**Kick-off: hot-swap fan tray for the 1U network switch**

Our switch sheds 450 W and can't be shut down to replace a worn fan. Data-centre staff need a fan tray they can exchange from the hot aisle while the switch runs. Two trays share the heat. Each carries off 225 W at an air rise of 15 K or less, drawing air from the switch and blowing it out at the tray's face. One failed motor must not stop the others; warmer air is accepted until the swap.

The bay is fixed. Depths are measured forward from its back stop.
- Opening 81.4 x 40.8 mm; switch face at 109 mm.
- Two latch slots in each side wall, 5 mm high, centred 4.5 mm above and below mid-height, front edges at 103.5 mm.
- Rear guide grooves for 1 mm sheet, 80.4 mm over the outer faces. A key on each side, 9 mm high, centred 8.2 mm below mid-height, reaches 17 mm.
- Floating 2 x 8 socket, 2 mm pitch, 3 A a contact, centred 29.3 mm left of and 8 mm below the middle. It needs up to 25 N to mate and gives 12 V, 3.5 A at most, plus signals.

Targets:
- Exchange with one hand and no tools; at most 10 N per finger to release, yet the tray holds against a 50 N pull.
- At most 26 mm proud of the switch face, and 95 mm wide there.
- The switch's metal shield stays closed: no opening over 4 mm.
- Blades out of finger reach to ISO 13857, also with the tray in the hand.
- Under 300 g. Plastic housing parts to UL 94 V-0.
- Five years' continuous running in 60 °C air.
- A status lamp, driven by the switch, visible on the face.

We expect 60,000 trays a year at a works cost under €30. We mould plastics and press sheet metal. Our moulds take four slides at most, and we do no machining after the tool.

# The design

## What the bay and the heat ask for

Air needed: 225 W / (1.2 kg/m³ x 1005 J/kgK x 15 K) = 12.4 l/s a tray. It must pass a finger guard on one side and a shield on the other, so pressure matters as much as free flow.

The other loads come from hands and the socket: 50 N on the latched tray, 25 N at the plug, and a finger and thumb squeezing.

## Filling an 81.4 x 40.8 mm hole with fans

The height admits a 40 mm fan, and the width admits two. I set them at 40.4 mm pitch, 80.4 mm over both. Each has two rotors in series, turning opposite ways at 15,800 and 12,200 rpm. The second recovers the first one's swirl as pressure.

| Choice | Taken | Alternative | Why it loses |
|---|---|---|---|
| Fans | two, 37.2 mm bore | three in 27 mm squares, about 25 mm bore | 1,470 mm² of duct instead of 2,170 |
| Stages | two counter-rotating | one rotor a fan | swirl is lost, and a failed motor leaves its duct without a drive |
| Fan supply | buy motors, mould the rest | buy complete fans | pays others for moulding, our own trade |
| Frame material | PBT-GF30 | die-cast aluminium | some 45 cm³ of frame would gain about 50 g, taking 270 g past 300 g |
| Latch | arms moulded with the bezel | hinged levers and springs | more pieces and labour against the €30 aim |
| Earthing | spring fingers | conductive foam | sliding in shears it at every swap |
| Lamp | on the rear board, with a light pipe | behind the face, on wires | needs a second board and more leads |

## Two stages that close back to back

Each fan is 56 mm long: a 32 mm inlet frame and a 24 mm outlet frame. The split lies between the motor bases, so each motor's bearing tube can be pressed into its tower and flared from the joint side before the rotor goes in. Three vanes carry each base. The wide one holds the leads in a groove that the other half closes.

At 9 l/s a fan the air moves at about 12.5 m/s between hub and bore. The inlet blade moves at 24.8 m/s at 15 mm radius, so the air arrives at atan(12.5/24.8) = 27°, which is the blade's leading angle. Five inlet blades wrap 60° each and four outlet blades 68°. Neither set overlaps along the axis, so plain two-plate moulds release them. Since we don't machine, balancing is done with putty, in pockets on the hub and at its rim.

## Guarding the blades without choking them

At the rear, 6 mm ring slots need 10 mm of reach; the inlet blades lie 10.4 mm from the guard's outer face. The guard leaves about 700 mm² a fan. At the front, a 0.5 mm steel grille has 3 mm hexagons at 3.6 mm pitch, (3/3.6)² = 69% open. In front of each fan's middle, brow and sill stand back 10.5 mm from the grille.

I estimate 570 Pa shut-off and 15 l/s free flow a fan. About 440 mm² is open at the front. With one velocity head lost at each opening, 8 l/s costs 0.6 x 0.008² x (1/0.0007² + 1/0.00044²) = 280 Pa, close to what a straight fan curve gives there. That makes about 16 l/s a tray, before the switch's own resistance.

## Earthing on a sliding fit

The grille is too stiff to spring, so a separate 0.05 mm stainless frame carries twenty bowed fingers. They measure 82.7 x 41.9 mm free, and the bay presses each in by 0.55 to 0.65 mm. The bezel's stepped rear gives them room and a land to close on. Stress is estimated at 700 MPa in the bay, which calls for spring-tempered 301.

## A latch worked by one hand

Each arm bends in a neck about 2 mm thick and 14 mm high. Two hooks an arm engage 1.0 mm when the tray is centred, 0.6 mm if it lies hard against one wall. A pull presses on the hooks outside the neck's middle, which leans the arms outward, further into the slots.

Squeezing the pads toward the handle frees the hooks at an estimated 5.6 N. A fin on the bezel stops the arm after 7.6°, when the hooks have moved 1.6 mm. There the force is about 8.7 N, so the neck sees 8.7 x 31.5 / (14 x 2.03²/6) = 29 MPa. I expect about 46 MPa at the slot ends, against a yield of 55 MPa at room temperature; roughly 40 MPa is left in 60 °C air, so the slots need wider round ends or the neck more length, and warm arms must be tested.

The handle bar spans 29 mm: 50 x 29 / 4 = 360 N·mm, about 30 MPa in its crowned section.

## One stack, seven screws

The fans offer eight corner holes. Seven take 2.9 x 70 screws, which pass bracket, fans, finger frame and grille and form their thread 11.4 to 12.4 mm deep in the bezel. The eighth carries the light pipe.

The rear bracket's two ears run in the bay's guides, clear its keys and meet the stop. The left ear carries the board and plug, so the tray is lined up before the contacts meet. Earth pins are longest, then precharge, supply and signals; presence is last. The board must give each motor its own fuse; neither the fuses nor the lamp is in the model yet.

| Piece | Material | Process and what it asks |
|---|---|---|
| Bezel | PC-ABS V0 | mould, three slides; even walls, cored brow and sill |
| Latch pad (2) | PC-ABS V0 | mould, one slide for the socket |
| Inlet and outlet frames (2 each) | PBT-GF30 V0 | moulds, four slides; drafted bore |
| Inlet and outlet impellers (2 each) | PBT-GF30 V0 | two-plate moulds; blades that don't overlap |
| Wire guide | PBT-GF30 V0 | two-plate mould; a window under each keeper |
| Light pipe | clear PC | polished two-plate mould, gated on its key |
| Label | PC film | steel-rule die; round corners |
| Grille | DC01, nickel-plated | progressive die; webs wider than the sheet is thick |
| Finger frame | 301 spring strip | progressive die; overbend |
| Rear bracket | DX51D, galvanised | progressive die; bend reliefs |
| Interface board | FR4 | etched, placed, reflowed |

Bought: four ball-bearing motors, the 2 x 8 plug, two fan headers and their plugs, screws and two threaded spacers.

## Building it from the face backwards

1. Snap the pads on the bezel and stick on the label. Lay on the grille and the finger frame.
2. Glue impellers to loose rotors and balance them. Press and flare the stators, then clip in the rotors.
3. Press each fan's halves together, run it in, and stand both on the finger frame.
4. Pass the fan plugs through the bracket's windows. Add bracket and wire guide, then drive seven screws.
5. Slide in the light pipe. Fix the finished board with two M3 screws; it shuts the pipe in. Connect the fans.

## Verdicts

| Target | Verdict |
|---|---|
| 225 W at 15 K | to be tested; 16 l/s gives about 12 K, or 13 K in thinner air at 60 °C, before the switch's losses, which must be asked for |
| One motor fails, the rest run | to be tested; it rests on a separate fuse for each motor |
| Bay opening, slots, guides, socket | met; 80.8 mm over the latch arms and 40.3 mm high, hook faces at 103.15 mm, ears 80.4 mm over, key notches 10 mm high and clear to 17.2 mm from the stop, plug 29.3 mm left and 8 mm below |
| 25 N to mate | to be tested; the ear should take about 31 N without set |
| 3.5 A | met in running: 33.6 W / 12 V = 2.8 A; the peak at starting is to be tested, with soft-start motors |
| One hand, no tools, 10 N | to be tested; 5.6 N estimated when centred, 7.6 N hard against one wall |
| 50 N pull | to be tested; about 30 MPa in the handle and 26 MPa in the latch |
| 26 mm proud, 95 mm wide | met: 23.4 and 86.2 mm |
| Shield openings under 4 mm | met: hexagons 3.5 mm over corners, about 3 mm at the bay's corners |
| ISO 13857 | not shown with tolerances: the front has 3 mm against 2, the rear 10.4 mm against 10. The rear slots sit on their 6 mm limit and must be narrower, and the depths summed; the inlet hub's top lies 9 mm in and must go more than 1 mm deeper or be assessed |
| 300 g | met: 270 g |
| V-0 housing parts | not shown until each grade bought is listed V-0 at its thinnest wall; label and light pipe are plain PC and need V-0 grades too |
| Five years at 60 °C | to be tested; ball bearings chosen for it, but their life over 43,800 h must be had from the motors' maker |
| Lamp on the face | to be tested for brightness |
| €30 | not costed, for want of motor quotes; served by moulded latch arms and by buying only the motors of the fans |
| 60,000 a year | not shown; cavities and press hours for 120,000 of each frame and impeller must be worked out |

Still open:
- With the tray in the hand, nothing stops a latch arm outward; about 10 N at the pad would start to yield it at the slot ends, and 17 N along the neck. The bezel needs an outward stop for each arm.
- There is no flap against back-flow and no seal round the tray. With one of the switch's four fans out, the others give roughly the 25 l/s needed before losses, so the air will run warmer than 15 K. During a swap one tray carries 450 W: 23 K at 16 l/s, and more with the bay open. How long the switch bears that must be asked.
- The ears are exposed in the hand; about 40 N sideways at a tip should leave a visible set. Ribs pressed into the bends must stiffen them.
- The trough for the leads covers some 40 mm² of the left guard's slots; the air test must include it.

design.py (build123d, millimetres) builds the pieces and their assembly, and ends with product, the parts list, where each made piece names the folder of its shop programs. Its other words: bodies: what moves as one, the first standing still; joins: how the copies of a body hold; joints: a tree, each at 0 in the pose drawn; flexible: thin and springy; cables: drawn only; order: each copy with the way it comes from, and how far; show: about six seconds of the product at work; stands: false if it is held, hung or bolted down; mounted: what a wall, door or bench holds; set: formed after fitting; part_of: the larger machine; limbs: a latch, tab or flap that bends as part of its piece; yearly: how many are made in a year; spec: the ratings, loads, sizes and flows of such a product; tools: tool points with their payload. Part 1 of 2:

FILE: design.py
"""Hot-swap fan tray for a 1U network switch: two counter-rotating 40 mm fans between a latching bezel and a rear bracket."""
from math import atan, cos, degrees, hypot, pi, radians, sin, tan

from build123d import *

DRAFT = 0.6
SLOPE = tan(radians(DRAFT))

# Fans. Mounting face to "fan 40": four holes on a square of 32, which are 3.5 at the faces and drafted to the middle.
FAN, FAN_R, FAN_PITCH = 40, 4, 40.4
HOLE_PITCH, FAN_HOLE = 32, 3.5
INLET_L, OUTLET_L = 32, 24
FAN_L = INLET_L + OUTLET_L
FLANGE, DUCT_R, POST_FALL = 4.3, 21, 0.5
BORE, MOUTH, EDGE_BREAK = 37.2, 0.2, (0.3, 0.8)  # the broken edge rides over the bay's sill
HUB_D, BASE_T, VANE_W, LEAD_VANE_W = 22, 3, 1.6, 4.2
WIRE_D, LEAD_ANGLE, LEAD_START, GROOVE_W = 0.8, 34, 7, 1.9
SPIGOT_D, SPIGOT_H, TIGHT = 5.2, 1.5, 0.06  # the halves of a fan are pushed together on two hollow spigots
PIP_AT, PIP_D, WELL_D = (-5.8, 5.8), 2.4, 3.2  # the sprue ends on a pip, which stands free in a well of the other half
TOWER_D, TOWER_H, TUBE_D, FLARE = 11, 9, 8, 0.8  # the motor's bearing tube is pressed into a tower and flared under it
DRIVER_Z, STACK_D, SHAFT_D, CUP_D, CUP_Z = (3.2, 4.5), 15, 3, 19, 5.5
INLET_RPM, OUTLET_RPM = 15800, 12200

# Impellers. The blades meet the air head-on at 9 l/s a fan and full speed, and at any lower speed in the same duct.
INLET_HUB, OUTLET_HUB, HUB_TOP, HUB_DRAFT = 24, 21.5, 1.5, 1  # heights above the joint face; thickness of the hub's top
INLET_BLADES = (5, 65, 27, 60)  # count; at MEAN_R, the lower and the upper edge's angle from the plane of rotation; angle of wrap
OUTLET_BLADES = (4, 23, 55, 68)
TIP_D, MEAN_R, BLADE_Z, BLADE_EDGE, SHUT_OFF = 36.5, 15, 6, 0.7, 2
BLADE_SECTIONS = [(8.2, 1.6), (20, 1.2)]  # distance from the axis, thickness
CUP_BORE, RIB_R, RIB_L, CRUSH = 19.25, 0.6, 3.5, 0.045  # the hub's floor squares it on the motor's cup, ribs centre it, and glue fills the gap
PUTTY_D, PUTTY_R, PUTTY_DEPTH = 2.6, 7, 0.6  # pockets for balancing
FAN_X = (-FAN_PITCH / 2, FAN_PITCH / 2)
CORNERS = [(x + a * HOLE_PITCH / 2, b * HOLE_PITCH / 2) for x in FAN_X for a in (-1, 1) for b in (1, -1)]
LAMP, SCREWS = CORNERS[0], CORNERS[1:]  # the light pipe takes the upper left hole
INNER = [c for c in CORNERS if abs(c[0]) < FAN / 2]
BEADS = [c for c in INNER if c[1] < 0]
SCREW_D, SCREW_L, CLEAR_D, PILOT_D, LEAD_IN, BOSS_R = 2.9, 70, 3.4, 2.4, 0.5, 3  # thread-forming screws

# Finger frame and grille. The fingers, of spring-tempered strip, stand free; the walls of the switch's bay press them down on the bezel's land.
SHIELD_W, SHIELD_H, SHIELD_T = 81.2, 40.4, 0.05
FINGER = [(0, 90, 0.6), (1, -28, 0.6), (0.7, 52, 3), (1.6, -24, 0.6)]  # straight, then bend angle and inside radius
FINGER_TIP, FINGER_SLOT, FINGER_ROOT = 2.1, 0.8, 0.6
LONG_ROW, SHORT_ROW = (78.4, 7), (37.8, 3)  # length, fingers
SHIELD_X, SHIELD_Y = (side / 2 - FINGER[0][2] - SHIELD_T for side in (SHIELD_W, SHIELD_H))  # where the flat ends
AIR_D, AIR_WAIST, TIE = 37.6, 24, 0.3
GRILLE_W, GRILLE_H, GRILLE_R, GRILLE_T = 79.6, 38.8, 3, 0.5
HEX_AF, HEX_PITCH, HEX_COLUMNS, HEX_ROWS = 3, 3.6, 24, 9

# Bezel: x across, y up, z forward from its rear face
BEZEL_W, BEZEL_H, BEZEL_D, BEZEL_R = 80, 40, 24.5, 6
STEP, STEP_R, STEP_Z, RAMP_Z = 0.5, 4.4, 9, 10  # the land that the fingers close on
WALL, FRONT_T = 1.5, 2
WINDOW_X, WINDOW_TOP, SLOT_X, SLOT_TOP, FLOOR = 27.5, 12.2, 31.4, -11.3, -15.7
NOTCH_X, NOTCH_Y, PILLAR_Z = 29.7, 9.3, 14.5
FLOOR_GROOVES, FLOOR_GROOVE_DEPTH, BEAD_R = [(7.8, 9), (14, 18.5)], 0.7, 2.1
SADDLE_X = FLOOR_GROOVES[0][0] - 0.4
PLENUM_X, PLENUM_Z = 8, 10.5  # brow and sill stand back from the fans' mouths
SILL_POCKETS, SILL_Z, SILL_DEPTH = [(-1.8, 1.8), (6.6, 19.4), (20.6, 33)], 12.5, 2.4
SEAM_X, SEAM_W = 4.2, 0.4
HANDLE_Z, HANDLE_X, HANDLE_T, HANDLE_R, HANDLE_CROWN = 47, 16, 2.6, 5.5, 0.8
HANDLE_ROOT_H, HANDLE_FRONT_H = 15, 13
LABEL_RIM, LABEL_LOW, LABEL_T, LABEL_PLAY, RECESS = 0.9, 13.2, 0.25, 0.2, 0.4
LAMP_HOLE, LABEL_HOLE, PIPE_D, PIPE_BEND_R, PIPE_BEND_Y = 2.05, 2.3, 1.9, 3.8, 64.9
PIPE_COLLAR_D, PIPE_COLLAR_L, KEY_L, KEY_H, KEY_T = 3, 1.2, 2.8, 3.45, 1.45

# Latch arms, part of the bezel. The hooks suit the switch's own bay, 81.4 x 40.8, and stand 1 behind its walls.
ARM_OUT, ARM_IN, ARM_H, ARM_ROOT = 39.9, 37.6, 14, 4.8
ROOT_X, ROOT_H, ARM_RELIEF, SLOT_W = 40.3, 26, 2, 2.2  # a thick band under the fingers carries the root
NECK, NECK_R, BELLY_X, PIVOT_Z = [(39.55, 7.5), (39.35, 13)], 4, 40.4, 6.5  # the arm bends evenly along its neck and is thickest over the stop
KNEE_Z, LEAN = 33.5, 17
KNEE_X = ARM_IN - KNEE_Z * SLOPE
TONGUE_L, TONGUE_T = 6, 2.1
HOOK_X, HOOK_Z, HOOK_LAND, HOOK_RAMP, HOOK_RISE, HOOK_H, HOOK_Y = 41.7, 18.6, 1.2, 3, 2.2, 4.2, 4.5
BARB_Z, BARB, BARB_H = 28.8, 0.9, 3
BARB_X = ARM_IN - BARB_Z * SLOPE - BARB
FIN_X, FIN_Z, FIN_LAND, FIN_T, NUB_X = 35.45, 21, 2, 2, 30.6  # the arm's stop, clear of the core for the tongue
LATCH_SWING = round(degrees(atan((ARM_IN - FIN_Z * SLOPE - FIN_X) / (FIN_Z - PIVOT_Z))), 1)

# Latch pad: x along the tongue from the arm's knee, y up, z outward
PAD_REAR_H, PAD_H, PAD_FRONT, PAD_OUT, PAD_IN, PAD_R = 22, 20, 13.8, 4.9, -1.3, 2.2
LIP_X, LIP_T, LIP_Z = 40.1, 3, 26  # the lip's inner face, thickness and rear edge, as on the bezel
DISH_D, DISH_DEPTH, DISH_X = 17, 0.8, 4.5
TAB_H, TAB_T, TAB_Z, PAD_PLAY, DIMPLE_X, DIMPLE_D = 7.4, 1.2, 26, 0.15, 9, 2.5
SLIT_W, SLIT_END, PAD_RIB_Y = 1, 5.2, 6.5  # slits let the tab spring over its whole length; ribs grip the tongue

# Rear bracket. The ears' outline (y, z) suits the guides and key of the switch's own bay.
BRACKET_T, BRACKET_BEND_R, BRACKET_W, BRACKET_H = 1, 0.8, 80.4, FAN
BEND_X, BEND_Y = BRACKET_W / 2 - BRACKET_T - BRACKET_BEND_R, FAN_L + BRACKET_T + BRACKET_BEND_R
EAR_TOP, EAR_R, SLOT_RUN = 14.2, 0.6, 4
EAR = [(BEND_Y, EAR_TOP), (65.2, EAR_TOP), (65.8, 16.3), (78.4, 16.3), (84, 7.2), (75, 1.4), (75, -3.2), (66.8, -3.2),
       (66.8, -13.2), (75, -13.2), (75, -BRACKET_H / 2), (BEND_Y, -BRACKET_H / 2)]
STRAPS = [(-BRACKET_H / 2, -17.8), (-4.5, EAR_TOP)]  # what is bent; a relief slot lies between
EAR_SCREWS, SINK_D, SINK_HOLE = [(68.7, 7), (61.4, -8)], 5.5, 4.1
GUARD_SLOTS, GUARD_H, SPOKE_W = [(13.1, 19.1), (6, 12)], 37.2, 1.5  # ISO 13857: slots of 6 stand 10 from the blades
STILE = 5.5  # the strip of web that carries an ear; it runs into the guard's ring
LEAD_WINDOW, LEAD_WINDOW_R, LEAD_WINDOW_Z, LEAD_RUN = (5.6, 9.5), 1.5, 9.35, (0.8, 11.6)  # a fan's plug passes its window
GUIDE_T, TROUGH, TROUGH_END, GUIDE_SLIT, KEEPER_W = 1, 3.7, -15, 1.2, 2
KEEPERS = [(0, -7.8, 0), (0, 7.8, 180), (-6.5, 0, 90), (-12, 0, 270)]  # x, z, angle

# Interface board and what it carries (y, z)
SPACER_L, SPACER_D, SPACER_PILOT, BOARD_T, BOARD_HOLE, EAR_SCREW_L = 4, 6, 4.2, 1.6, 4.3, 6
BOARD_X = -BRACKET_W / 2 + BRACKET_T + SPACER_L
BOARD = [(57.6, 15.6), (62, 15.6), (65, 12.3), (70.6, 12.3), (72.6, 10.5), (78, 10.5), (78, -19.5), (60.2, -19.5), (60.2, -12.4), (57.6, -12.4)]
PIN, PIN_PITCH, PIN_DRILL = 0.5, 2, 0.8
PLUG_AT, PLUG_COLUMNS, PEG_D, PEG_HOLE, PEG_PITCH = (74, -8), 8, 1.4, 1.5, 18.6
PLUG_L, PLUG_W, PLUG_H, PLUG_WALL, PLUG_FUNNEL, PLUG_BACK, PLUG_DEPTH = 10.5, 21.6, 8.6, 2, 1.7, 2.5, 6.5
PLUG_NETS = ["PWM2", "LAMP", "TACH4", "SCL", "TACH3", "SDA", "VIN", "VIN", "GND", "GND", "TACH2", "PRECHARGE", "TACH1", "GND", "PWM1", "PRESENT"]
PIN_L, SIGNAL_PIN_L = {"GND": 4.5, "PRECHARGE": 3.9, "VIN": 3.2, "PRESENT": 1.9}, 2.6
HEADER_AT, HEADER_PITCH, HEADER, HEADER_WALL, HEADER_FLOOR = (67, -7), 13.5, (5.4, 9.9, 6.5), 0.55, 1.5
HOUSING, LOCK_W, LOCK_Z, LOCK = (4.2, 8.7, 7), 3, 4.5, 0.45


def mirrored(points):
    """An outline from its right half."""
    return points + [(-x, y) for x, y in reversed(points)]


def spanning(x0, x1, y0, y1):
    return [(x0, y0), (x1, y0), (x1, y1), (x0, y1)]


def along_tongue(u, v):
    """The point of the bezel's plan (x, z) that lies u along the tongue and v outward of its inner face."""
    c, s = cos(radians(LEAN)), sin(radians(LEAN))
    return KNEE_X - u * s + v * c, KNEE_Z + u * c + v * s


def on_pad(x, z):
    """The same the other way round."""
    c, s = cos(radians(LEAN)), sin(radians(LEAN))
    return (z - KNEE_Z) * c - (x - KNEE_X) * s, (x - KNEE_X) * c + (z - KNEE_Z) * s


def spigot_at(hand):
    """The socket for the other half's spigot lies diagonally opposite."""
    return Vector(-hand, 1) * HOLE_PITCH / 2


def make_frame(length, hand):
    """Half a fan frame, joint face on z = 0."""
    lead = hand * LEAD_ANGLE
    with BuildPart() as core:
        with BuildSketch():
            Circle(DUCT_R)
            for angle in (45, -45):
                Rectangle(2 * FAN, FAN_R * 2 ** 0.5, rotation=angle)
        extrude(amount=length)
    with BuildPart() as pockets:
        with BuildSketch(*[Plane(Pos(Z=length / 2) * Rot(Z=90 * k) * Plane.YZ.offset(FAN / 2).location) for k in range(4)]):
            Rectangle(HOLE_PITCH + 1, length - 2 * FLANGE)
        extrude(amount=-FAN_R, taper=1)
        with BuildSketch():  # one pocket runs out through the flanges for the leads
            Polygon(*spanning(FAN / 2 - FAN_R, FAN / 2, *sorted((0, hand * HOLE_PITCH / 2))), align=None)
        extrude(amount=length if hand > 0 else length / 2)
        add(core, mode=Mode.SUBTRACT)
    reach = HOLE_PITCH / 2 ** 0.5 + FAN_R + 0.05
    with BuildPart() as frame:
        with BuildSketch():
            RectangleRounded(FAN, FAN, FAN_R)
        extrude(amount=length)
        if hand > 0:
            chamfer(frame.edges().group_by(Axis.Z)[-1], *EDGE_BREAK, reference=frame.faces().sort_by(Axis.Z)[-1])
        add(pockets, mode=Mode.SUBTRACT)
        with BuildSketch(Plane.XZ):  # the corner posts fall toward the joint
            Polygon((reach - POST_FALL, FLANGE + 0.2), (reach + 1, FLANGE + 0.2), (reach, length - FLANGE), align=None)
        revolve(axis=Axis.Z, mode=Mode.SUBTRACT)
        rim = BORE / 2 + length * SLOPE
        with BuildSketch(Plane.XZ):
            Polygon((0, 0), (BORE / 2, 0), (rim, length - 2), (rim + MOUTH, length), (0, length), align=None)
        revolve(axis=Axis.Z, mode=Mode.SUBTRACT)
        with BuildSketch():  # motor base on three fixed vanes
            Circle(HUB_D / 2)
            for k, width in enumerate((LEAD_VANE_W, VANE_W, VANE_W)):
                with Locations(Rot(Z=lead + 120 * k)):
                    Rectangle(BORE / 2 + 0.5, width, align=(Align.MIN, Align.CENTER))
            with Locations((PIP_AT[0], -PIP_AT[1])):
                Circle(WELL_D / 2, mode=Mode.SUBTRACT)
        extrude(amount=BASE_T)
        with BuildSketch():
            Circle(TOWER_D / 2)
        extrude(amount=TOWER_H, taper=DRAFT)
        with Locations(Rot(X=180)):
            CounterSinkHole((TUBE_D - TIGHT) / 2, (TUBE_D - TIGHT) / 2 + FLARE, depth=TOWER_H, counter_sink_angle=90)
        with Locations(Rot(Z=lead) * Pos(LEAD_START, 0)):  # the lead drops through the base and lies in the wide vane
            Cylinder(GROOVE_W / 2 + 0.2, 2 * BASE_T, mode=Mode.SUBTRACT)
            Box(DUCT_R + 1 - LEAD_START, GROOVE_W, GROOVE_W, align=(Align.MIN, Align.CENTER, Align.MIN), mode=Mode.SUBTRACT)
        with BuildSketch():
            for at, d in ((spigot_at(hand), SPIGOT_D), (PIP_AT, PIP_D)):
                with Locations(at):
                    Circle(d / 2)
        extrude(amount=-SPIGOT_H)
        with BuildSketch(), Locations(-spigot_at(hand)):
            Circle((SPIGOT_D - TIGHT) / 2)
        extrude(amount=SPIGOT_H + 0.3, mode=Mode.SUBTRACT)
        for z, depth in ((-SPIGOT_H, length / 2 + SPIGOT_H), (length, -length / 2)):
            with BuildSketch(Plane.XY.offset(z)), GridLocations(HOLE_PITCH, HOLE_PITCH, 2, 2):
                Circle(FAN_HOLE / 2)
            extrude(amount=depth, taper=DRAFT, mode=Mode.SUBTRACT)
    return frame.part


def make_inlet_frame():
    return make_frame(INLET_L, 1)


def make_outlet_frame():
    return make_frame(OUTLET_L, -1)


def blade_line(blades, x, thickness, sides):
    """A line of a blade's section at x from the axis, from the lower edge to the upper; the camber is an arc, and the nose is at its flat end.
    sides: where the line lies at each edge, from 1 on the upper face to -1 on the lower."""
    low, high, wrap = map(radians, blades[1:])
    hand, camber_r, line = 1 if low > high else -1, MEAN_R * wrap / (sin(high) - sin(low)), []
    for k in range(13):
        u = (1 - cos(pi * k / 12)) / 2
        angle, from_nose = low + u * (high - low), 1 - u if hand > 0 else u
        turn = camber_r * (sin(angle) - sin(low)) / MEAN_R - wrap / 2
        r, swell = x / cos(turn), sin(pi * from_nose ** 0.65)
        pitch = atan(tan(angle) * MEAN_R / r)
        off = (sides[0] + u * (sides[1] - sides[0])) * (BLADE_EDGE + (thickness - BLADE_EDGE) * swell) / 2
        line.append(Vector(hand * x * tan(turn - off * sin(pitch) / r), BLADE_Z + camber_r * (cos(low) - cos(angle)) + off * cos(pitch)))
    return line


def make_blade(blades):
    with BuildPart() as blade:
        for x, thickness in BLADE_SECTIONS:
            upper, lower = (blade_line(blades, x, thickness, (side, side)) for side in (1, -1))
            with BuildSketch(Plane.YZ.offset(x)):
                with BuildLine():
                    Spline(upper)
                    Line(upper[-1], lower[-1])
                    Spline(lower[::-1])
                    Line(lower[0], upper[0])
                make_face()
        loft(ruled=True)
        Cylinder(TIP_D / 2, 2 * INLET_L, mode=Mode.INTERSECT)
    return blade.part


def under_blade(blades):
    """The room under one blade, between two walls that lean out from its edges."""
    with BuildPart() as room:
        for x, thickness in BLADE_SECTIONS:
            line = blade_line(blades, x, thickness, (0.9, -0.9))
            ends = [line[k] + (line[near] - line[k]).normalized() * 0.02 for k, near in ((0, 1), (-1, -2))]
            feet = [(p.X + (p.Y - BASE_T) * tan(radians(SHUT_OFF)) * (1 if p.X > 0 else -1), BASE_T) for p in ends]
            with BuildSketch(Plane.YZ.offset(x)):
                with BuildLine():
                    Spline(ends[0], *line[1:-1], ends[1])
                    Polyline(ends[1], feet[1], feet[0], ends[0])
                make_face()
        loft(ruled=True)
    return room.part


def crush_rib(length):
    """A round rib along z with a pointed nose at z = 0."""
    with BuildPart() as rib:
        with BuildSketch(Plane.XZ):
            Polygon((0, 0), (RIB_R / 3, 0), (RIB_R, 1), (RIB_R, length), (0, length), align=None)
        revolve(axis=Axis.Z)
    return rib.part


def make_impeller(top, blades):
    """Hub and aerofoil blades, which don't overlap when seen along the axis. It is balanced on its loose rotor in two planes, to G6.3,
    with putty in the pockets on top and between hub and cup at the rim."""
    blade, under, rib = make_blade(blades), under_blade(blades), crush_rib(RIB_L + 0.3)
    with BuildPart() as flank:  # under each blade the hub's draft runs the other way
        with BuildSketch(Plane.XY.offset(CUP_Z)):
            Circle(HUB_D / 2 + 0.05)
        extrude(amount=top - CUP_Z, taper=-HUB_DRAFT)
        add(under, mode=Mode.INTERSECT)
        add(blade)
    with BuildPart() as impeller:
        with BuildSketch(Plane.XY.offset(CUP_Z)):
            Circle(HUB_D / 2)
        extrude(amount=top - CUP_Z, taper=HUB_DRAFT)
        fillet(impeller.edges().sort_by(Axis.Z)[-1], 0.8)
        with PolarLocations(0, blades[0]):
            add(flank.part)
        with BuildSketch(Plane.XY.offset(top - HUB_TOP)):
            Circle(CUP_BORE / 2)
        extrude(amount=-top, taper=-DRAFT, mode=Mode.SUBTRACT)
        with Locations((0, 0, top - HUB_TOP - RIB_L)), PolarLocations(CUP_D / 2 - CRUSH + RIB_R, blades[0] * 2):
            add(rib)
        with BuildSketch(Plane.XY.offset(top)), PolarLocations(PUTTY_R, blades[0] * 2):
            Circle(PUTTY_D / 2)
        extrude(amount=-PUTTY_DEPTH, mode=Mode.SUBTRACT)
    return impeller.part


def make_inlet_impeller():
    return make_impeller(INLET_HUB, INLET_BLADES)


def make_outlet_impeller():
    return make_impeller(OUTLET_HUB, OUTLET_BLADES)


def make_stator(hub):
    """Fixed part of a bought outer-rotor motor: bearing tube with shoulder and flared end, driver board, wound stack."""
    top, bore, tube, skirt = hub - HUB_TOP - 2, SHAFT_D / 2 + 0.02, TUBE_D / 2, TOWER_D / 2 + 0.2
    with BuildPart() as stator:
        with BuildSketch(Plane.XZ):
            Polygon((bore, 0.2), (tube + FLARE - 0.2, 0.2), (tube, FLARE), (tube, TOWER_H), (skirt, TOWER_H), (skirt, DRIVER_Z[0]),
                    *[(CUP_D / 2, z) for z in DRIVER_Z], (STACK_D / 2, DRIVER_Z[1]), (STACK_D / 2, top), (bore, top), align=None)
        revolve(axis=Axis.Z)
    return stator.part


def make_rotor(hub):
    """Its moving part: cup with magnet, and shaft."""
    top, inside = hub - HUB_TOP, STACK_D / 2 + 0.3
    with BuildPart() as rotor:
        with BuildSketch(Plane.XZ):
            Polygon((0, 1), (SHAFT_D / 2, 1), (SHAFT_D / 2, top - 1), (inside, top - 1), (inside, CUP_Z), (CUP_D / 2, CUP_Z), (CUP_D / 2, top), (0, top), align=None)
        revolve(axis=Axis.Z)
    return rotor.part


def finger_row(length, count):
    """A row of bowed fingers along y, that rises from x = 0 and bows toward +x."""
    with BuildPart() as row:
        with BuildSketch(Plane.XZ):
            with BuildLine():
                at, way = Vector(0, SHIELD_T / 2), Vector(1, 0)
                for straight, angle, radius in FINGER:
                    if straight:
                        at = Line(at, at + way * straight) @ 1
                    arc = JernArc(at, way, radius + SHIELD_T / 2, angle)
                    at, way = arc @ 1, arc % 1
                Line(at, at + way * FINGER_TIP)
            trace(line_width=SHIELD_T)
        extrude(amount=length / 2, both=True)
        with Locations((0, 0, FINGER[0][2] + SHIELD_T + FINGER_ROOT)), GridLocations(0, length / count, 1, count - 1):
            Box(10, FINGER_SLOT, 20, align=(Align.CENTER, Align.CENTER, Align.MIN), mode=Mode.SUBTRACT)
    return row.part


def shield_plate():
    """The flat middle of the finger frame, with the stub of a tie between the rows at each corner."""
    corner = [(SHIELD_X, SHORT_ROW[0] / 2), (SHIELD_X + TIE, SHORT_ROW[0] / 2 + TIE), (LONG_ROW[0] / 2 + TIE, SHIELD_Y + TIE), (LONG_ROW[0] / 2, SHIELD_Y)]
    return mirrored([(x, -y) for x, y in reversed(corner)] + corner)

def make_finger_frame():
    long_row, short_row = finger_row(*LONG_ROW), finger_row(*SHORT_ROW)
    with BuildPart() as shield:
        with BuildSketch():
            Polygon(*shield_plate(), align=None)
            with GridLocations(FAN_PITCH, 0, 2, 1):
                Circle(AIR_D / 2, mode=Mode.SUBTRACT)
            Rectangle(FAN_PITCH, AIR_WAIST, mode=Mode.SUBTRACT)
            with Locations(CORNERS):
                Circle(CLEAR_D / 2, mode=Mode.SUBTRACT)
        extrude(amount=SHIELD_T)
        with PolarLocations(SHIELD_X, 2):
            add(short_row)
        with PolarLocations(SHIELD_Y, 2, start_angle=90):
            add(long_row)
    return shield.part


def hex_cells():
    """Column, half row and middle of each vent; the screws keep a land."""
    step = HEX_PITCH * cos(radians(30))
    cells = [(i, j, (i - (HEX_COLUMNS - 1) / 2) * step, j * HEX_PITCH / 2)
             for i in range(HEX_COLUMNS) for j in range(-HEX_ROWS, HEX_ROWS + 1) if (i + j) % 2 == 0]
    return [(i, j, x, y) for i, j, x, y in cells if all(hypot(x - a, y - b) > CLEAR_D + 1 for a, b in CORNERS)]


def make_grille():
    with BuildPart() as grille:
        with BuildSketch():
            RectangleRounded(GRILLE_W, GRILLE_H, GRILLE_R)
            with Locations([cell[2:] for cell in hex_cells()]):
                RegularPolygon(HEX_AF / 2, 6, major_radius=False, mode=Mode.SUBTRACT)
            with Locations(CORNERS):
                Circle(CLEAR_D / 2, mode=Mode.SUBTRACT)
        extrude(amount=GRILLE_T)
    return grille.part


def label_outline(inset):
    with BuildSketch() as outline:
        RectangleRounded(BEZEL_W - 2 * inset, BEZEL_H - 2 * inset, BEZEL_R - inset)
        with Locations((0, LABEL_LOW + inset - LABEL_RIM)):
            Rectangle(BEZEL_W, BEZEL_H, align=(Align.CENTER, Align.MIN), mode=Mode.INTERSECT)
        fillet(outline.vertices().group_by(Axis.Y)[0], 0.5)
    return outline.sketch


def handle_plan(inset):
    """The handle's outer face in plan (x, z), moved in by inset."""
    leg = atan((NOTCH_X - HANDLE_X) / (HANDLE_Z - BEZEL_D))
    x_at = lambda z: NOTCH_X - 0.2 - (z - BEZEL_D) * tan(leg) - inset / cos(leg)
    root = BEZEL_D - 0.1 - 2 * (inset >= HANDLE_T / 2)
    with BuildSketch() as plan:
        Polygon(*mirrored([(x_at(root), root), (x_at(HANDLE_Z - inset), HANDLE_Z - inset)]), align=None)
        fillet(plan.vertices().group_by(Axis.Y)[-1], HANDLE_R - inset)
    return plan.sketch


def handle_side():
    """The handle from the side (y, z): it narrows toward the front."""
    return mirrored([(HANDLE_ROOT_H / 2 - 0.1, BEZEL_D - 2), (HANDLE_ROOT_H / 2, BEZEL_D), (HANDLE_FRONT_H / 2, HANDLE_Z + 0.1)])


def make_handle():
    with BuildPart() as handle:
        for y, inset in ((-HANDLE_ROOT_H / 2, HANDLE_CROWN), (0, 0), (HANDLE_ROOT_H / 2, HANDLE_CROWN)):
            with BuildSketch(Plane.XZ.offset(y * 1.02)):
                add(handle_plan(inset))
        loft()
        with BuildSketch(Plane.XY.offset(BEZEL_D - 0.1)):  # the legs run on into the pillars
            Rectangle(2 * WINDOW_X + 2, HANDLE_ROOT_H)
        extrude(amount=-2)
        with BuildSketch(Plane.XZ):
            add(handle_plan(HANDLE_T))
        extrude(amount=HANDLE_ROOT_H, both=True, mode=Mode.SUBTRACT)
        with BuildSketch(Plane.YZ):
            Polygon(*handle_side(), align=None)
        extrude(amount=BEZEL_W, both=True, mode=Mode.INTERSECT)
    return handle.part


def arm_inside():
    """The inner face of the right arm in plan, from its root to the tongue's tip."""
    return [(ARM_IN, 0), (KNEE_X, KNEE_Z), along_tongue(TONGUE_L, 0)]


def make_arm():
    """The right latch arm, with its hooks, the tongue and barb for the pad, and the fin that ends its swing."""
    knee_out = along_tongue((TONGUE_T * cos(radians(LEAN)) + KNEE_X - ARM_OUT) / sin(radians(LEAN)), TONGUE_T)
    with BuildPart() as arm:
        with BuildSketch(Plane.XZ) as plan:
            Polygon((ROOT_X - ARM_ROOT * SLOPE, 0), (ROOT_X, ARM_ROOT), *NECK, (BELLY_X, FIN_Z), (ARM_OUT, LIP_Z), knee_out,
                    along_tongue(TONGUE_L, TONGUE_T), *reversed(arm_inside()), align=None)
            fillet(plan.vertices().filter_by(lambda v: ARM_ROOT + 1 < v.Y < HOOK_Z), NECK_R)
        extrude(amount=ROOT_H / 2, both=True)
        with BuildSketch(Plane.YZ):  # the root keeps its full height, and the slots beside the arm end round
            with Locations((0, ARM_ROOT)), GridLocations(ARM_H + SLOT_W, 0, 2, 1):
                RectangleRounded(SLOT_W, HANDLE_Z, SLOT_W / 2 - 0.05, align=(Align.CENTER, Align.MIN))
            with Locations((0, NECK[0][1] - 0.5)), GridLocations(ARM_H + ROOT_H, 0, 2, 1):
                Rectangle(ROOT_H, HANDLE_Z, align=(Align.CENTER, Align.MIN))
        extrude(amount=BEZEL_W, mode=Mode.SUBTRACT)
        with BuildSketch(*[Plane.XZ.offset(y) for y in (-HOOK_Y, HOOK_Y)]):
            foot = HOOK_X - HOOK_RISE
            Polygon((foot, HOOK_Z - HOOK_LAND - HOOK_RAMP), (HOOK_X, HOOK_Z - HOOK_LAND), (HOOK_X, HOOK_Z), (foot, HOOK_Z), align=None)
        extrude(amount=HOOK_H / 2, both=True)
        with BuildSketch(Plane.XZ):
            Polygon((BARB_X, BARB_Z), (ARM_IN, BARB_Z + (ARM_IN - BARB_X) * tan(radians(LEAN))), (ARM_IN, KNEE_Z + 3), (BARB_X - 0.09, KNEE_Z + 3), align=None)
        extrude(amount=BARB_H / 2, both=True)
        for z, x, t in ((FIN_Z - FIN_LAND, FIN_X + 0.03, FIN_T + 0.05), (FIN_Z, FIN_X, FIN_T), (BEZEL_D, NUB_X, FIN_T - 0.5)):
            with BuildSketch(Plane.XY.offset(z)):
                Polygon(*spanning(NOTCH_X - 0.5, x, -t / 2, t / 2), align=None)
        loft(ruled=True)
    return arm.part


def bezel_hollows():
    """Cored from behind: the brow between its bosses, and the two lower corners."""
    x, y = BEZEL_W / 2 - STEP - WALL, BEZEL_H / 2 - STEP - WALL
    with BuildPart() as hollows:
        with BuildSketch(Plane.XY):
            brow = [(WINDOW_X + WALL, WINDOW_TOP + WALL), (WINDOW_X + WALL, NOTCH_Y + WALL), (x, NOTCH_Y + WALL), (x, LAMP[1]), (-LAMP[0], y)]
            Polygon(*mirrored(brow), align=None)
            for side in (-1, 1):
                Polygon(*spanning(*sorted((side * (SLOT_X + WALL + 0.2), side * x)), -LAMP[1] + 1.5, -NOTCH_Y - WALL), align=None)
            with Locations(CORNERS):
                Circle(BOSS_R, mode=Mode.SUBTRACT)
        extrude(amount=BEZEL_D - FRONT_T, taper=DRAFT)
    return hollows.part


def make_bezel():
    front, grow, shrink = Plane.XY.offset(BEZEL_D), (BEZEL_D - RAMP_Z) * SLOPE, STEP_Z * SLOPE
    arm, handle, hollows, recess = make_arm(), make_handle(), bezel_hollows(), label_outline(LABEL_RIM)
    with BuildPart() as bezel:
        for z, out, r in ((0, -STEP - shrink, STEP_R - shrink), (STEP_Z, -STEP, STEP_R), (RAMP_Z, grow, BEZEL_R + grow), (BEZEL_D, 0, BEZEL_R)):
            with BuildSketch(Plane.XY.offset(z)):
                RectangleRounded(BEZEL_W + 2 * out, BEZEL_H + 2 * out, r)
        loft(ruled=True)
        fillet(bezel.faces().sort_by(Axis.Z)[-1].edges(), 0.4)
        with BuildSketch(front) as window:  # air window, wider under the pillars
            Polygon(*mirrored([(SLOT_X, FLOOR), (SLOT_X, SLOT_TOP), (WINDOW_X, SLOT_TOP), (WINDOW_X, WINDOW_TOP)]), align=None)
            fillet(window.vertices(), 1)
        extrude(amount=-BEZEL_D, taper=-DRAFT, mode=Mode.SUBTRACT)
        with BuildSketch(front.offset(-1)):  # grooves in its floor
            for x0, x1 in FLOOR_GROOVES + [(-b, -a) for a, b in FLOOR_GROOVES]:
                Polygon(*spanning(x0, x1, FLOOR - FLOOR_GROOVE_DEPTH, FLOOR + 1), align=None)
        extrude(amount=1 - BEZEL_D, taper=-DRAFT, mode=Mode.SUBTRACT)
        with BuildSketch():  # beads over the two lower screws, which swell to bosses at the rear
            Polygon(*spanning(-SADDLE_X, SADDLE_X, FLOOR - 1, FLOOR + BEZEL_D * SLOPE + 0.05), align=None)
            with Locations(BEADS):
                Circle(BEAD_R + BEZEL_D * SLOPE)
        extrude(amount=BEZEL_D, taper=DRAFT)
        with BuildSketch(), Locations(BEADS):
            Circle(BOSS_R)
        extrude(amount=STEP_Z, taper=DRAFT)
        with BuildSketch(front), GridLocations(2 * NOTCH_X + 20, 0, 2, 1):  # side notches
            RectangleRounded(20, 2 * NOTCH_Y, 1)
        extrude(amount=ARM_ROOT - BEZEL_D, taper=DRAFT, mode=Mode.SUBTRACT)
        with BuildSketch():  # open behind the pillars, out to the arms
            RectangleRounded(2 * ARM_IN, ARM_H + 2 * ARM_RELIEF, 0.5)
        extrude(amount=PILLAR_Z, taper=DRAFT, mode=Mode.SUBTRACT)
        with PolarLocations(0, 2):
            add(arm)
        add(handle)
        add(hollows, mode=Mode.SUBTRACT)
        with BuildSketch():
            for side in (-1, 1):
                Polygon(*spanning(*sorted((side * PLENUM_X, side * WINDOW_X)), STEP + WALL - BEZEL_H / 2, LAMP[1]), align=None)
        extrude(amount=PLENUM_Z, taper=DRAFT, mode=Mode.SUBTRACT)
        with BuildSketch(Plane.XZ.offset(BEZEL_H / 2 - SILL_DEPTH)):  # the sill is cored from below
            for x0, x1 in SILL_POCKETS + [(-b, -a) for a, b in SILL_POCKETS[1:]]:
                Polygon(*spanning(x0, x1, SILL_Z, BEZEL_D - FRONT_T), align=None)
        extrude(amount=SILL_DEPTH + 1, taper=-1, mode=Mode.SUBTRACT)
        with BuildSketch(), Locations(SCREWS):
            Circle(PILOT_D / 2)
        extrude(amount=BEZEL_D - FRONT_T, taper=DRAFT, mode=Mode.SUBTRACT)
        with BuildSketch(front), Locations(LAMP):
            Circle(LAMP_HOLE / 2)
        extrude(amount=-BEZEL_D, taper=-DRAFT, mode=Mode.SUBTRACT)
        with BuildSketch(), Locations(CORNERS):
            Circle(PILOT_D / 2 + LEAD_IN)
        extrude(amount=2 * LEAD_IN, taper=30, mode=Mode.SUBTRACT)
        with BuildSketch(front):
            add(recess)
        extrude(amount=-RECESS, mode=Mode.SUBTRACT)
        with BuildSketch(front), Locations((0, BEZEL_H / 2)), GridLocations(2 * SEAM_X, 0, 2, 1):  # two seams across the top
            Rectangle(SEAM_W, 2 * SEAM_W)
        extrude(amount=RAMP_Z - BEZEL_D, taper=DRAFT, mode=Mode.SUBTRACT)
    return bezel.part


def pad_inside():
    """The pad's inner face in plan, from the lip's rear edge to its front."""
    return [on_pad(LIP_X, LIP_Z - 2), on_pad(LIP_X, KNEE_Z - 2), (-0.6, 1), (-0.4, PAD_IN), (PAD_FRONT + 1, PAD_IN)]


def pad_socket():
    """The socket for the tongue, with ribs on all four sides, and the coring beyond its floor."""
    rib, off = Pos(X=0.5) * Rot(Y=90) * crush_rib(TONGUE_L - 0.5), RIB_R - CRUSH
    with BuildPart() as socket:
        for height, depth, taper in ((ARM_H + 2 * PAD_PLAY, -2 * PAD_FRONT, -DRAFT), (ARM_H - 2, PAD_FRONT - FRONT_T - TONGUE_L, DRAFT)):
            with BuildSketch(Plane.YZ.offset(TONGUE_L)), Locations((0, TONGUE_T / 2)):
                Rectangle(height, TONGUE_T + PAD_PLAY)
            extrude(amount=depth, taper=taper)
        with Locations([(0, side * y, z) for side in (-1, 1) for y, z in ((PAD_RIB_Y, -off), (PAD_RIB_Y, TONGUE_T + off), (ARM_H / 2 + off, TONGUE_T / 2))]):
            add(rib, mode=Mode.SUBTRACT)
    return socket.part


PAD_TAB = [on_pad(KNEE_X - PAD_PLAY - TAB_T, TAB_Z), (0, PAD_IN), (0, -PAD_PLAY), on_pad(KNEE_X - PAD_PLAY, TAB_Z)]
PAD_WINDOWS = [spanning(on_pad(BARB_X, BARB_Z)[0] - PAD_PLAY, 3.8, -BARB_H / 2 - 0.2, BARB_H / 2 + 0.2),
               *[spanning(-1, SLIT_END, y, y + SLIT_W) for y in (TAB_H / 2, -TAB_H / 2 - SLIT_W)]]


def make_latch_pad():
    rear, lip = on_pad(LIP_X + LIP_T, LIP_Z)
    crease = rear + (PAD_OUT - lip) / tan(radians(LEAN))
    ball, socket = (DISH_D ** 2 / 4 + DISH_DEPTH ** 2) / (2 * DISH_DEPTH), pad_socket()
    with BuildPart() as pad:
        with BuildSketch(Plane.XY.offset(PAD_IN)) as side:
            Polygon((rear, -PAD_REAR_H / 2), (PAD_FRONT, -PAD_H / 2), (PAD_FRONT, PAD_H / 2), (rear, PAD_REAR_H / 2), align=None)
            fillet(side.vertices().group_by(Axis.X)[-1], PAD_R)
            fillet(side.vertices().group_by(Axis.X)[0], PAD_R / 2)
        extrude(amount=PAD_OUT - PAD_IN + 1, taper=1)
        with BuildSketch(Plane.XZ):  # the lip lies along the arm
            Polygon(*pad_inside(), (PAD_FRONT + 1, PAD_OUT), (crease, PAD_OUT), on_pad(LIP_X + LIP_T, LIP_Z - 2), align=None)
        extrude(amount=PAD_H, both=True, mode=Mode.INTERSECT)
        fillet(pad.faces().sort_by(Axis.Z)[-1].edges().filter_by(lambda e: e.center().X > crease + 1), 0.6)
        with Locations((DISH_X, 0, PAD_OUT + ball - DISH_DEPTH)):
            Sphere(ball, rotation=(90, 0, 0), mode=Mode.SUBTRACT)
        with BuildSketch(Plane.XZ):  # snap tab, with a window for the barb
            Polygon(*PAD_TAB, align=None)
        extrude(amount=TAB_H / 2, both=True)
        add(socket, mode=Mode.SUBTRACT)
        with BuildSketch(Plane.XY.offset(TONGUE_T / 2)):
            for window in PAD_WINDOWS:
                Polygon(*window, align=None)
        extrude(amount=-PAD_OUT, mode=Mode.SUBTRACT)
        with Locations((DIMPLE_X, 0, PAD_IN - DIMPLE_D * cos(radians(30)))):
            Sphere(DIMPLE_D, rotation=(90, 0, 0), mode=Mode.SUBTRACT)
    return pad.part


def make_label():
    outline = label_outline(LABEL_RIM + LABEL_PLAY)
    with BuildPart() as label:
        with BuildSketch():
            add(outline)
            with Locations(LAMP):
                Circle(LABEL_HOLE / 2, mode=Mode.SUBTRACT)
        extrude(amount=LABEL_T)
    return label.part


def make_light_pipe():
    """Along y through the fan's corner post; its elbow looks down at the lamp on the board."""
    tip = BEZEL_Y - BEZEL_D + RECESS - LABEL_T
    with BuildPart() as pipe:
        with BuildLine(Plane.YZ):
            Line((tip, 0), (PIPE_BEND_Y, 0))
            JernArc((PIPE_BEND_Y, 0), (1, 0), PIPE_BEND_R, -90)
        with BuildSketch(Plane.XZ.offset(-tip)):
            Circle(PIPE_D / 2)
        sweep()
        chamfer(pipe.edges().sort_by(Axis.Y)[0], 0.15)
        for y in (OUTLET_L / 2, OUTLET_L + INLET_L / 2):  # two collars steady it in the fan's holes
            with BuildSketch(Plane.XZ.offset(-y)):
                Circle(PIPE_COLLAR_D / 2)
            extrude(amount=PIPE_COLLAR_L / 2, both=True, taper=20)
        with BuildSketch(Plane.XZ.offset(-FAN_L)):  # a key lies in the bracket's slot, between fan and board
            Circle(KEY_H / 2)
            Rectangle(KEY_L, KEY_H, align=(Align.MAX, Align.CENTER))
        extrude(amount=-KEY_T)
    return pipe.part


def lead_windows(inset=0):
    with BuildSketch() as windows, GridLocations(0, 2 * LEAD_WINDOW_Z, 1, 2):
        RectangleRounded(*(size - 2 * inset for size in LEAD_WINDOW), LEAD_WINDOW_R - inset)
    return windows.sketch


def guard_slots(inner, outer):
    """One ring of the right fan's finger guard, about the fan's axis."""
    with BuildSketch() as slots:
        Circle(outer)
        Circle(inner, mode=Mode.SUBTRACT)
        Polygon(*spanning(LEAD_WINDOW[0] / 2 + 1.1 - FAN_X[1], BEND_X - STILE - FAN_X[1], -GUARD_H / 2, GUARD_H / 2), align=None, mode=Mode.INTERSECT)
        for angle in (0, 90):
            Rectangle(FAN, SPOKE_W, rotation=angle, mode=Mode.SUBTRACT)
        fillet(slots.vertices(), 0.6)
    return slots.sketch


def bracket_web():
    """The flat web (x, z): finger guards, screw holes that run out into the bends, and windows for the leads."""
    rings, windows = [guard_slots(*radii) for radii in GUARD_SLOTS], lead_windows()
    with BuildSketch() as web:
        Rectangle(2 * BEND_X, BRACKET_H)
        with PolarLocations(FAN_X[1], 2):
            add(rings, mode=Mode.SUBTRACT)
        with Locations(INNER):
            Circle(CLEAR_D / 2, mode=Mode.SUBTRACT)
        with GridLocations(FAN_PITCH + HOLE_PITCH + SLOT_RUN, HOLE_PITCH, 2, 2):
            SlotCenterToCenter(SLOT_RUN, HOLE_PITCH - 2 * EAR_TOP, mode=Mode.SUBTRACT)
        add(windows, mode=Mode.SUBTRACT)
    return web.sketch


def ear_outline():
    with BuildSketch() as ear:
        Polygon(*reversed(EAR), align=None)
        fillet(ear.vertices().filter_by(lambda v: v.X > BEND_Y + 1), EAR_R)
    return ear.sketch


def make_rear_bracket():
    web, ear = bracket_web(), ear_outline()
    with BuildPart() as side:
        with BuildSketch(Plane.YZ.offset(BRACKET_W / 2)):
            add(ear)
        extrude(amount=-BRACKET_T)
        for low, high in STRAPS:
            with BuildSketch(Plane.XY.offset(low)), Locations((BEND_X, BEND_Y)):
                Circle(BRACKET_BEND_R + BRACKET_T)
                Circle(BRACKET_BEND_R, mode=Mode.SUBTRACT)
                Rectangle(3, 3, align=(Align.MIN, Align.MAX), mode=Mode.INTERSECT)
            extrude(amount=high - low)
    with BuildPart() as bracket:
        with BuildSketch(Plane.XZ.offset(-FAN_L)):
            add(web)
        extrude(amount=-BRACKET_T)
        add(side)
        mirror(side.part, Plane.YZ)
        with Locations([Pos(-BRACKET_W / 2, y, z) * Rot(Y=-90) for y, z in EAR_SCREWS]):
            CounterSinkHole(SINK_HOLE / 2, SINK_D / 2, depth=2 * BRACKET_T, counter_sink_angle=90)
    return bracket.part


def keepers(length, width, back):
    """The fingers that keep the leads in the trough, each from one wall."""
    with BuildSketch() as fingers, Locations([Pos(x, z) * Rot(Z=angle) * Pos(X=-TROUGH / 2 - back) for x, z, angle in KEEPERS]):
        Rectangle(length + back, width, align=(Align.MIN, Align.CENTER))
    return fingers.sketch


def under_keepers():
    """A window under each keeper spares a slide."""
    return extrude(keepers(TROUGH - 0.8, KEEPER_W + 0.2, 0.15), -GUIDE_T - TROUGH, taper=DRAFT)


def make_wire_guide():
    """Lies under the four inner screws and lines the bracket's windows."""
    side, reach, top = TROUGH / 2 + GUIDE_T, LEAD_WINDOW_Z + LEAD_WINDOW[1] / 2 - 1.6, -GUIDE_T - TROUGH
    collars, openings, fingers, under = lead_windows(0.1), lead_windows(0.9), keepers(TROUGH - 1, KEEPER_W, GUIDE_T / 2), under_keepers()
    with BuildPart() as walls:
        with BuildSketch(Plane.XY.offset(-GUIDE_T)):
            Polygon(*spanning(TROUGH / 2, side, -reach, reach), align=None)
            for k in (-1, 1):
                corner = [(-TROUGH / 2, reach), (-side, reach), (-side, side), (TROUGH_END, side), (TROUGH_END, TROUGH / 2), (-TROUGH / 2, TROUGH / 2)]
                Polygon(*[(x, k * z) for x, z in corner][::k], align=None)
        extrude(amount=-TROUGH - GUIDE_T, taper=DRAFT)
    with BuildPart() as guide:
        with BuildSketch():
            Rectangle(2 * side + 1.6, HOLE_PITCH)
            Polygon(*spanning(TROUGH_END - 0.5, 0, -side - 0.1, side + 0.1), align=None)
            with GridLocations(0, HOLE_PITCH, 1, 2):
                SlotCenterToCenter(FAN_PITCH - HOLE_PITCH, 2 * BOSS_R + 0.4)
        extrude(amount=-GUIDE_T)
        extrude(collars, BRACKET_T)
        with BuildSketch(Plane.XY.offset(BRACKET_T)):
            add(openings)
            with GridLocations(0, HOLE_PITCH, 1, 2):
                Rectangle(GUIDE_SLIT, HOLE_PITCH / 3)
            with Locations(INNER):
                Circle(CLEAR_D / 2 - 0.1)
        extrude(amount=-BRACKET_T - GUIDE_T, mode=Mode.SUBTRACT)
        add(walls)
        add(under, mode=Mode.SUBTRACT)
        extrude(Pos(Z=top) * fingers, -GUIDE_T)
    return guide.part


def pin_grid(columns):
    """Two rows of pins about their middle, numbered in pairs from the top."""
    return [Vector(row - 0.5, (columns - 1) / 2 - k) * PIN_PITCH for k in range(columns) for row in (0, 1)]


PLUG_PINS = [Vector(PLUG_AT) + p for p in pin_grid(PLUG_COLUMNS)]
PEGS = [Vector(PLUG_AT) + (0, k * PEG_PITCH / 2) for k in (-1, 1)]
HEADERS = [Pos(HEADER_AT) * Rot(Z=angle) * Pos(Y=-HEADER_PITCH / 2) for angle in (0, 180)]  # of the left fan and the right

HEADER_PINS = [[(place * Pos(p)).position for p in pin_grid(4)] for place in HEADERS]  # a row for each motor, the outlet's first: supply, return, speed, PWM


def make_board():
    with BuildPart() as board:
        with BuildSketch() as outline:
            Polygon(*reversed(BOARD), align=None)
            fillet(outline.vertices(), 1)
            for d, places in ((BOARD_HOLE, EAR_SCREWS), (PEG_HOLE, PEGS), (PIN_DRILL, PLUG_PINS + HEADER_PINS[0] + HEADER_PINS[1])):
                with Locations(places):
                    Circle(d / 2, mode=Mode.SUBTRACT)
        extrude(amount=BOARD_T)
    return board.part


def make_plug():
    """Bought right-angle plug with a funnel and two pegs, in the board's coordinates. Earth makes first, then precharge, supply, signals and presence.
    The funnel gathers the switch's floating socket."""
    front = PLUG_AT[0] - PLUG_BACK + PLUG_L
    mouth = Plane.YZ.offset(front).shift_origin((front, PLUG_AT[1], BOARD_T + PLUG_H / 2))
    with BuildPart() as plug:
        with BuildSketch(mouth):
            Rectangle(PLUG_W, PLUG_H)
        extrude(amount=-PLUG_L)
        with BuildSketch(mouth):
            Rectangle(PLUG_W - 2 * PLUG_WALL, PLUG_H - 2 * PLUG_WALL)
        extrude(amount=-PLUG_DEPTH, mode=Mode.SUBTRACT)
        chamfer(plug.faces().sort_by(Axis.X)[-1].inner_wires()[0].edges(), PLUG_FUNNEL)
        with BuildSketch(Plane.XY.offset(BOARD_T)):
            with Locations(PLUG_PINS):
                Rectangle(PIN, PIN)
            with Locations(PEGS):
                Circle(PEG_D / 2)
        extrude(amount=-BOARD_T - 1)
        for name, p in zip(PLUG_NETS, pin_grid(PLUG_COLUMNS)):
            with BuildSketch(mouth.offset(-PLUG_DEPTH)), Locations((p.Y, p.X)):
                Rectangle(PIN, PIN)
            extrude(amount=PIN_L.get(name, SIGNAL_PIN_L))
    return plug.part


def make_header():
    """Bought shrouded header for a fan's plug, with a window for its lock."""
    with BuildPart() as header:
        Box(*HEADER, align=(Align.CENTER, Align.CENTER, Align.MIN))
        with BuildSketch(Plane.XY.offset(HEADER_FLOOR)):
            Rectangle(HEADER[0] - 2 * HEADER_WALL, HEADER[1] - 2 * HEADER_WALL)
        extrude(amount=HEADER[2], mode=Mode.SUBTRACT)
        with Locations((0, 0, LOCK_Z + 0.05)):
            Box(HEADER[0], LOCK_W + 0.2, 2, align=(Align.MIN, Align.CENTER, Align.MAX), mode=Mode.SUBTRACT)
        with BuildSketch(Plane.XY.offset(-BOARD_T - 1)), Locations(pin_grid(4)):
            Rectangle(PIN, PIN)
        extrude(amount=BOARD_T + HEADER[2] - 0.5)
    return header.part


def make_housing():
    """Bought crimp housing on a fan's eight leads, in its header's coordinates."""
    with BuildPart() as housing:
        with BuildSketch(Plane.XY.offset(HEADER_FLOOR)):
            Rectangle(*HOUSING[:2])
            with Locations(pin_grid(4)):
                Rectangle(PIN, PIN, mode=Mode.SUBTRACT)
        extrude(amount=HOUSING[2])
        with BuildSketch(Plane.XZ):
            Polygon((HOUSING[0] / 2, LOCK_Z - 1.5), (HOUSING[0] / 2 + LOCK, LOCK_Z), (HOUSING[0] / 2, LOCK_Z), align=None)
        extrude(amount=LOCK_W / 2, both=True)
    return housing.part


def make_screw(d, length, head_d, head_h):
    """Pan head with a cross recess, and a point."""
    with BuildPart() as screw:
        Cylinder(head_d / 2, head_h, align=(Align.CENTER, Align.CENTER, Align.MIN))
        fillet(screw.edges().sort_by(Axis.Z)[-1], head_h / 2)
        Cylinder(d / 2, length, align=(Align.CENTER, Align.CENTER, Align.MAX))
        chamfer(screw.edges().sort_by(Axis.Z)[0], 0.4 * d, 0.8 * d, reference=screw.faces().sort_by(Axis.Z)[0])
        with Locations((0, 0, head_h)):
            for angle in (0, 90):
                Box(d, 0.7, head_h, rotation=(0, 0, angle), mode=Mode.SUBTRACT)
    return screw.part


def make_ear_screw():
    """M3 with an undercut countersunk head, for thin sheet."""
    with BuildPart() as screw:
        with BuildSketch(Plane.XZ):
            sunk = (SINK_D - SINK_HOLE) / 2
            Polygon((0, 0), (0, -EAR_SCREW_L), (1.5, -EAR_SCREW_L), (1.5, -sunk), (SINK_HOLE / 2, -sunk), (SINK_D / 2, 0), align=None)
        revolve(axis=Axis.Z)
        for angle in (0, 90):
            with BuildSketch(Plane.XZ.rotated((0, 0, angle))):
                Polygon((-1.5, 0), (0, -1.8), (1.5, 0), align=None)
            extrude(amount=0.35, both=True, mode=Mode.SUBTRACT)
    return screw.part


def make_spacer():
    """Threaded M3."""
    with BuildPart() as spacer:
        for d, length in ((SPACER_D, SPACER_L), (SPACER_PILOT, SPACER_L + BOARD_T - 0.2)):
            Cylinder(d / 2, length, align=(Align.CENTER, Align.CENTER, Align.MIN))
        Hole(1.5)
    return spacer.part


# Places: the fans' outlet face is y = 0, and the tray lies on the crests of its lower fingers.
BEZEL_Y = -SHIELD_T - GRILLE_T
AXIS_Z = SHIELD_Y + finger_row(*SHORT_ROW).bounding_box().max.X
TRAY = Pos(Z=AXIS_Z)
BEZEL = TRAY * Pos(Y=BEZEL_Y) * Rot(X=90)
PADS = [BEZEL * Rot(Z=a) * Pos(KNEE_X, 0, KNEE_Z) * Rot(Y=-LEAN) * Plane((0, 0, 0), (0, 0, 1), (1, 0, 0)).location for a in (180, 0)]
FANS = [TRAY * Pos(x, OUTLET_L) * Rot(Y=a) for x, a in zip(FAN_X, (0, 180))]  # both lead pockets face the middle
INLETS, OUTLETS = [f * Rot(X=-90) for f in FANS], [f * Rot(X=90) for f in FANS]
ON_BOARD = TRAY * Plane.YZ.offset(BOARD_X).location
ON_HEADERS = [ON_BOARD * Pos(Z=BOARD_T) * place for place in HEADERS]
EAR_PLACES = [TRAY * Pos(-BRACKET_W / 2, y, z) * Rot(Y=90) for y, z in EAR_SCREWS]

if __name__ == "__main__":
    inlet_frame, outlet_frame = make_inlet_frame(), make_outlet_frame()
    inlet_impeller, outlet_impeller = make_inlet_impeller(), make_outlet_impeller()
    inlet_stator, inlet_rotor = make_stator(INLET_HUB), make_rotor(INLET_HUB)
    outlet_stator, outlet_rotor = make_stator(OUTLET_HUB), make_rotor(OUTLET_HUB)
    pad, fan_screw = make_latch_pad(), make_screw(SCREW_D, SCREW_L, 5.5, 2.4)
    ear_screw, spacer, header, housing = make_ear_screw(), make_spacer(), make_header(), make_housing()
    assembly = Compound(children=[
        BEZEL * make_bezel(),  # Bezel-1
        *[place * pad for place in PADS],  # Latch pad
        BEZEL * Pos(Z=BEZEL_D - RECESS) * make_label(),  # Label-1
        BEZEL * Pos(Z=-GRILLE_T) * make_grille(),  # Grille-1
        TRAY * Rot(X=90) * make_finger_frame(),  # EMI finger frame-1
        *[place * inlet_frame for place in INLETS],  # Inlet frame
        *[place * inlet_stator for place in INLETS],  # Inlet motor stator
        *[place * inlet_rotor for place in INLETS],  # Inlet motor rotor
        *[place * inlet_impeller for place in INLETS],  # Inlet impeller
        *[place * outlet_frame for place in OUTLETS],  # Outlet frame
        *[place * outlet_stator for place in OUTLETS],  # Outlet motor stator
        *[place * outlet_rotor for place in OUTLETS],  # Outlet motor rotor
        *[place * outlet_impeller for place in OUTLETS],  # Outlet impeller
        TRAY * make_rear_bracket(),  # Rear bracket-1
        TRAY * Pos(Y=FAN_L + BRACKET_T) * Rot(X=90) * make_wire_guide(),  # Wire guide-1
        *[TRAY * Pos(x, FAN_L + BRACKET_T + GUIDE_T * ((x, z) in INNER), z) * Rot(X=-90) * fan_screw for x, z in SCREWS],  # Fan screw
        TRAY * Pos(LAMP[0], 0, LAMP[1]) * make_light_pipe(),  # Light pipe-1
        ON_BOARD * make_board(),  # Interface board-1
        ON_BOARD * make_plug(),  # Blind-mate plug-1
        *[place * Rot(X=180) * ear_screw for place in EAR_PLACES],  # Ear screw
        *[place * Pos(Z=BRACKET_T) * spacer for place in EAR_PLACES],  # Spacer
        *[place * header for place in ON_HEADERS],  # Fan header
        *[place * housing for place in ON_HEADERS],  # Fan plug
    ])


def wire(fan, stage, core):
    """One of a motor's four wires: along the wide vane, back between the fans, along the guide's trough, into its fan's plug."""
    side, pitch = 2 * fan - 1, WIRE_D + 0.05
    a, b = (core % 2 - 0.5) * pitch, (core // 2 - 0.5) * pitch
    out = Vector(cos(radians(LEAD_ANGLE)), 0, -sin(radians(LEAD_ANGLE))) * -side
    way, back, left = Vector(0, 2 * stage - 1, 0), Vector(0, 1, 0), Vector(-1, 0, 0)  # stage 0 is the outlet's
    axis = Vector(FAN_X[fan], OUTLET_L, 0) + out.cross(back) * a
    groove, layer = axis + way * (GROOVE_W / 2 + b), b + (2 * stage - 1) * pitch
    run, y = Vector(side * LEAD_RUN[0] + a, 0, side * (LEAD_RUN[1] + layer)), FAN_L + BRACKET_T + GUIDE_T + TROUGH / 2 + layer
    pin = HEADER_PINS[fan][2 * core + stage]
    points = [(axis + out * (LEAD_START + b) + way * DRIVER_Z[0], -way), (groove + out * (LEAD_START + 2), out), (groove + out * DUCT_R, out),
              (run + back * (OUTLET_L + 6), back), (run + back * (FAN_L + BRACKET_T), back), (Vector(run.X, y, side * 2 * TROUGH), Vector(0, 0, -side)),
              (Vector(run.X, y, side * TROUGH), Vector(0, 0, -side)), *[(Vector(x, y, side * (pitch - a)), left) for x in (-TROUGH, TROUGH_END + 1)],
              (Vector(BOARD_X + BOARD_T + HEADER_FLOOR + HOUSING[2], pin.X, pin.Y), left)]
    return {"d": WIRE_D, "finish": ("red", "black", "yellow", "blue")[core] + " plastic",
            "through": [["frame", list(p + (0, 0, AXIS_Z)), list(d)] for p, d in points]}


def latch(name, pad, side):
    """An arm of the bezel with its pad. It bends along its neck, and its hooks go in 1.6"""
    x0, x1 = sorted((side * (FIN_X + 0.1), side * (HOOK_X + 1)))
    return {"name": name, "of": "Bezel-1", "with": [pad], "range": [0, LATCH_SWING], "axis": [0, 0, -side],
            "at": [side * (ARM_IN + NECK[0][0]) / 2, BEZEL_Y - PIVOT_Z, AXIS_Z],
            "box": [[x0, -ARM_H / 2 - 0.5, PIVOT_Z], [x1, ARM_H / 2 + 0.5, HANDLE_Z]]}


def copies(name, count):
    return [f"{name}-{k + 1}" for k in range(count)]


STAGES = [(stage, n) for n in (1, 2) for stage in ("Inlet", "Outlet")]
BACK, FORWARD = [0, 1, 0], [0, -1, 0]
# Flow and pressure are what a whole fan gives with these blades, both stages together; they stand under the inlet motor
INLET_MOTOR = "brushless motor for fan 40 x 56, 12 V 9.6 W, 15800 rpm, 32 CFM 570 Pa, four-wire PWM, soft start, ball bearings"
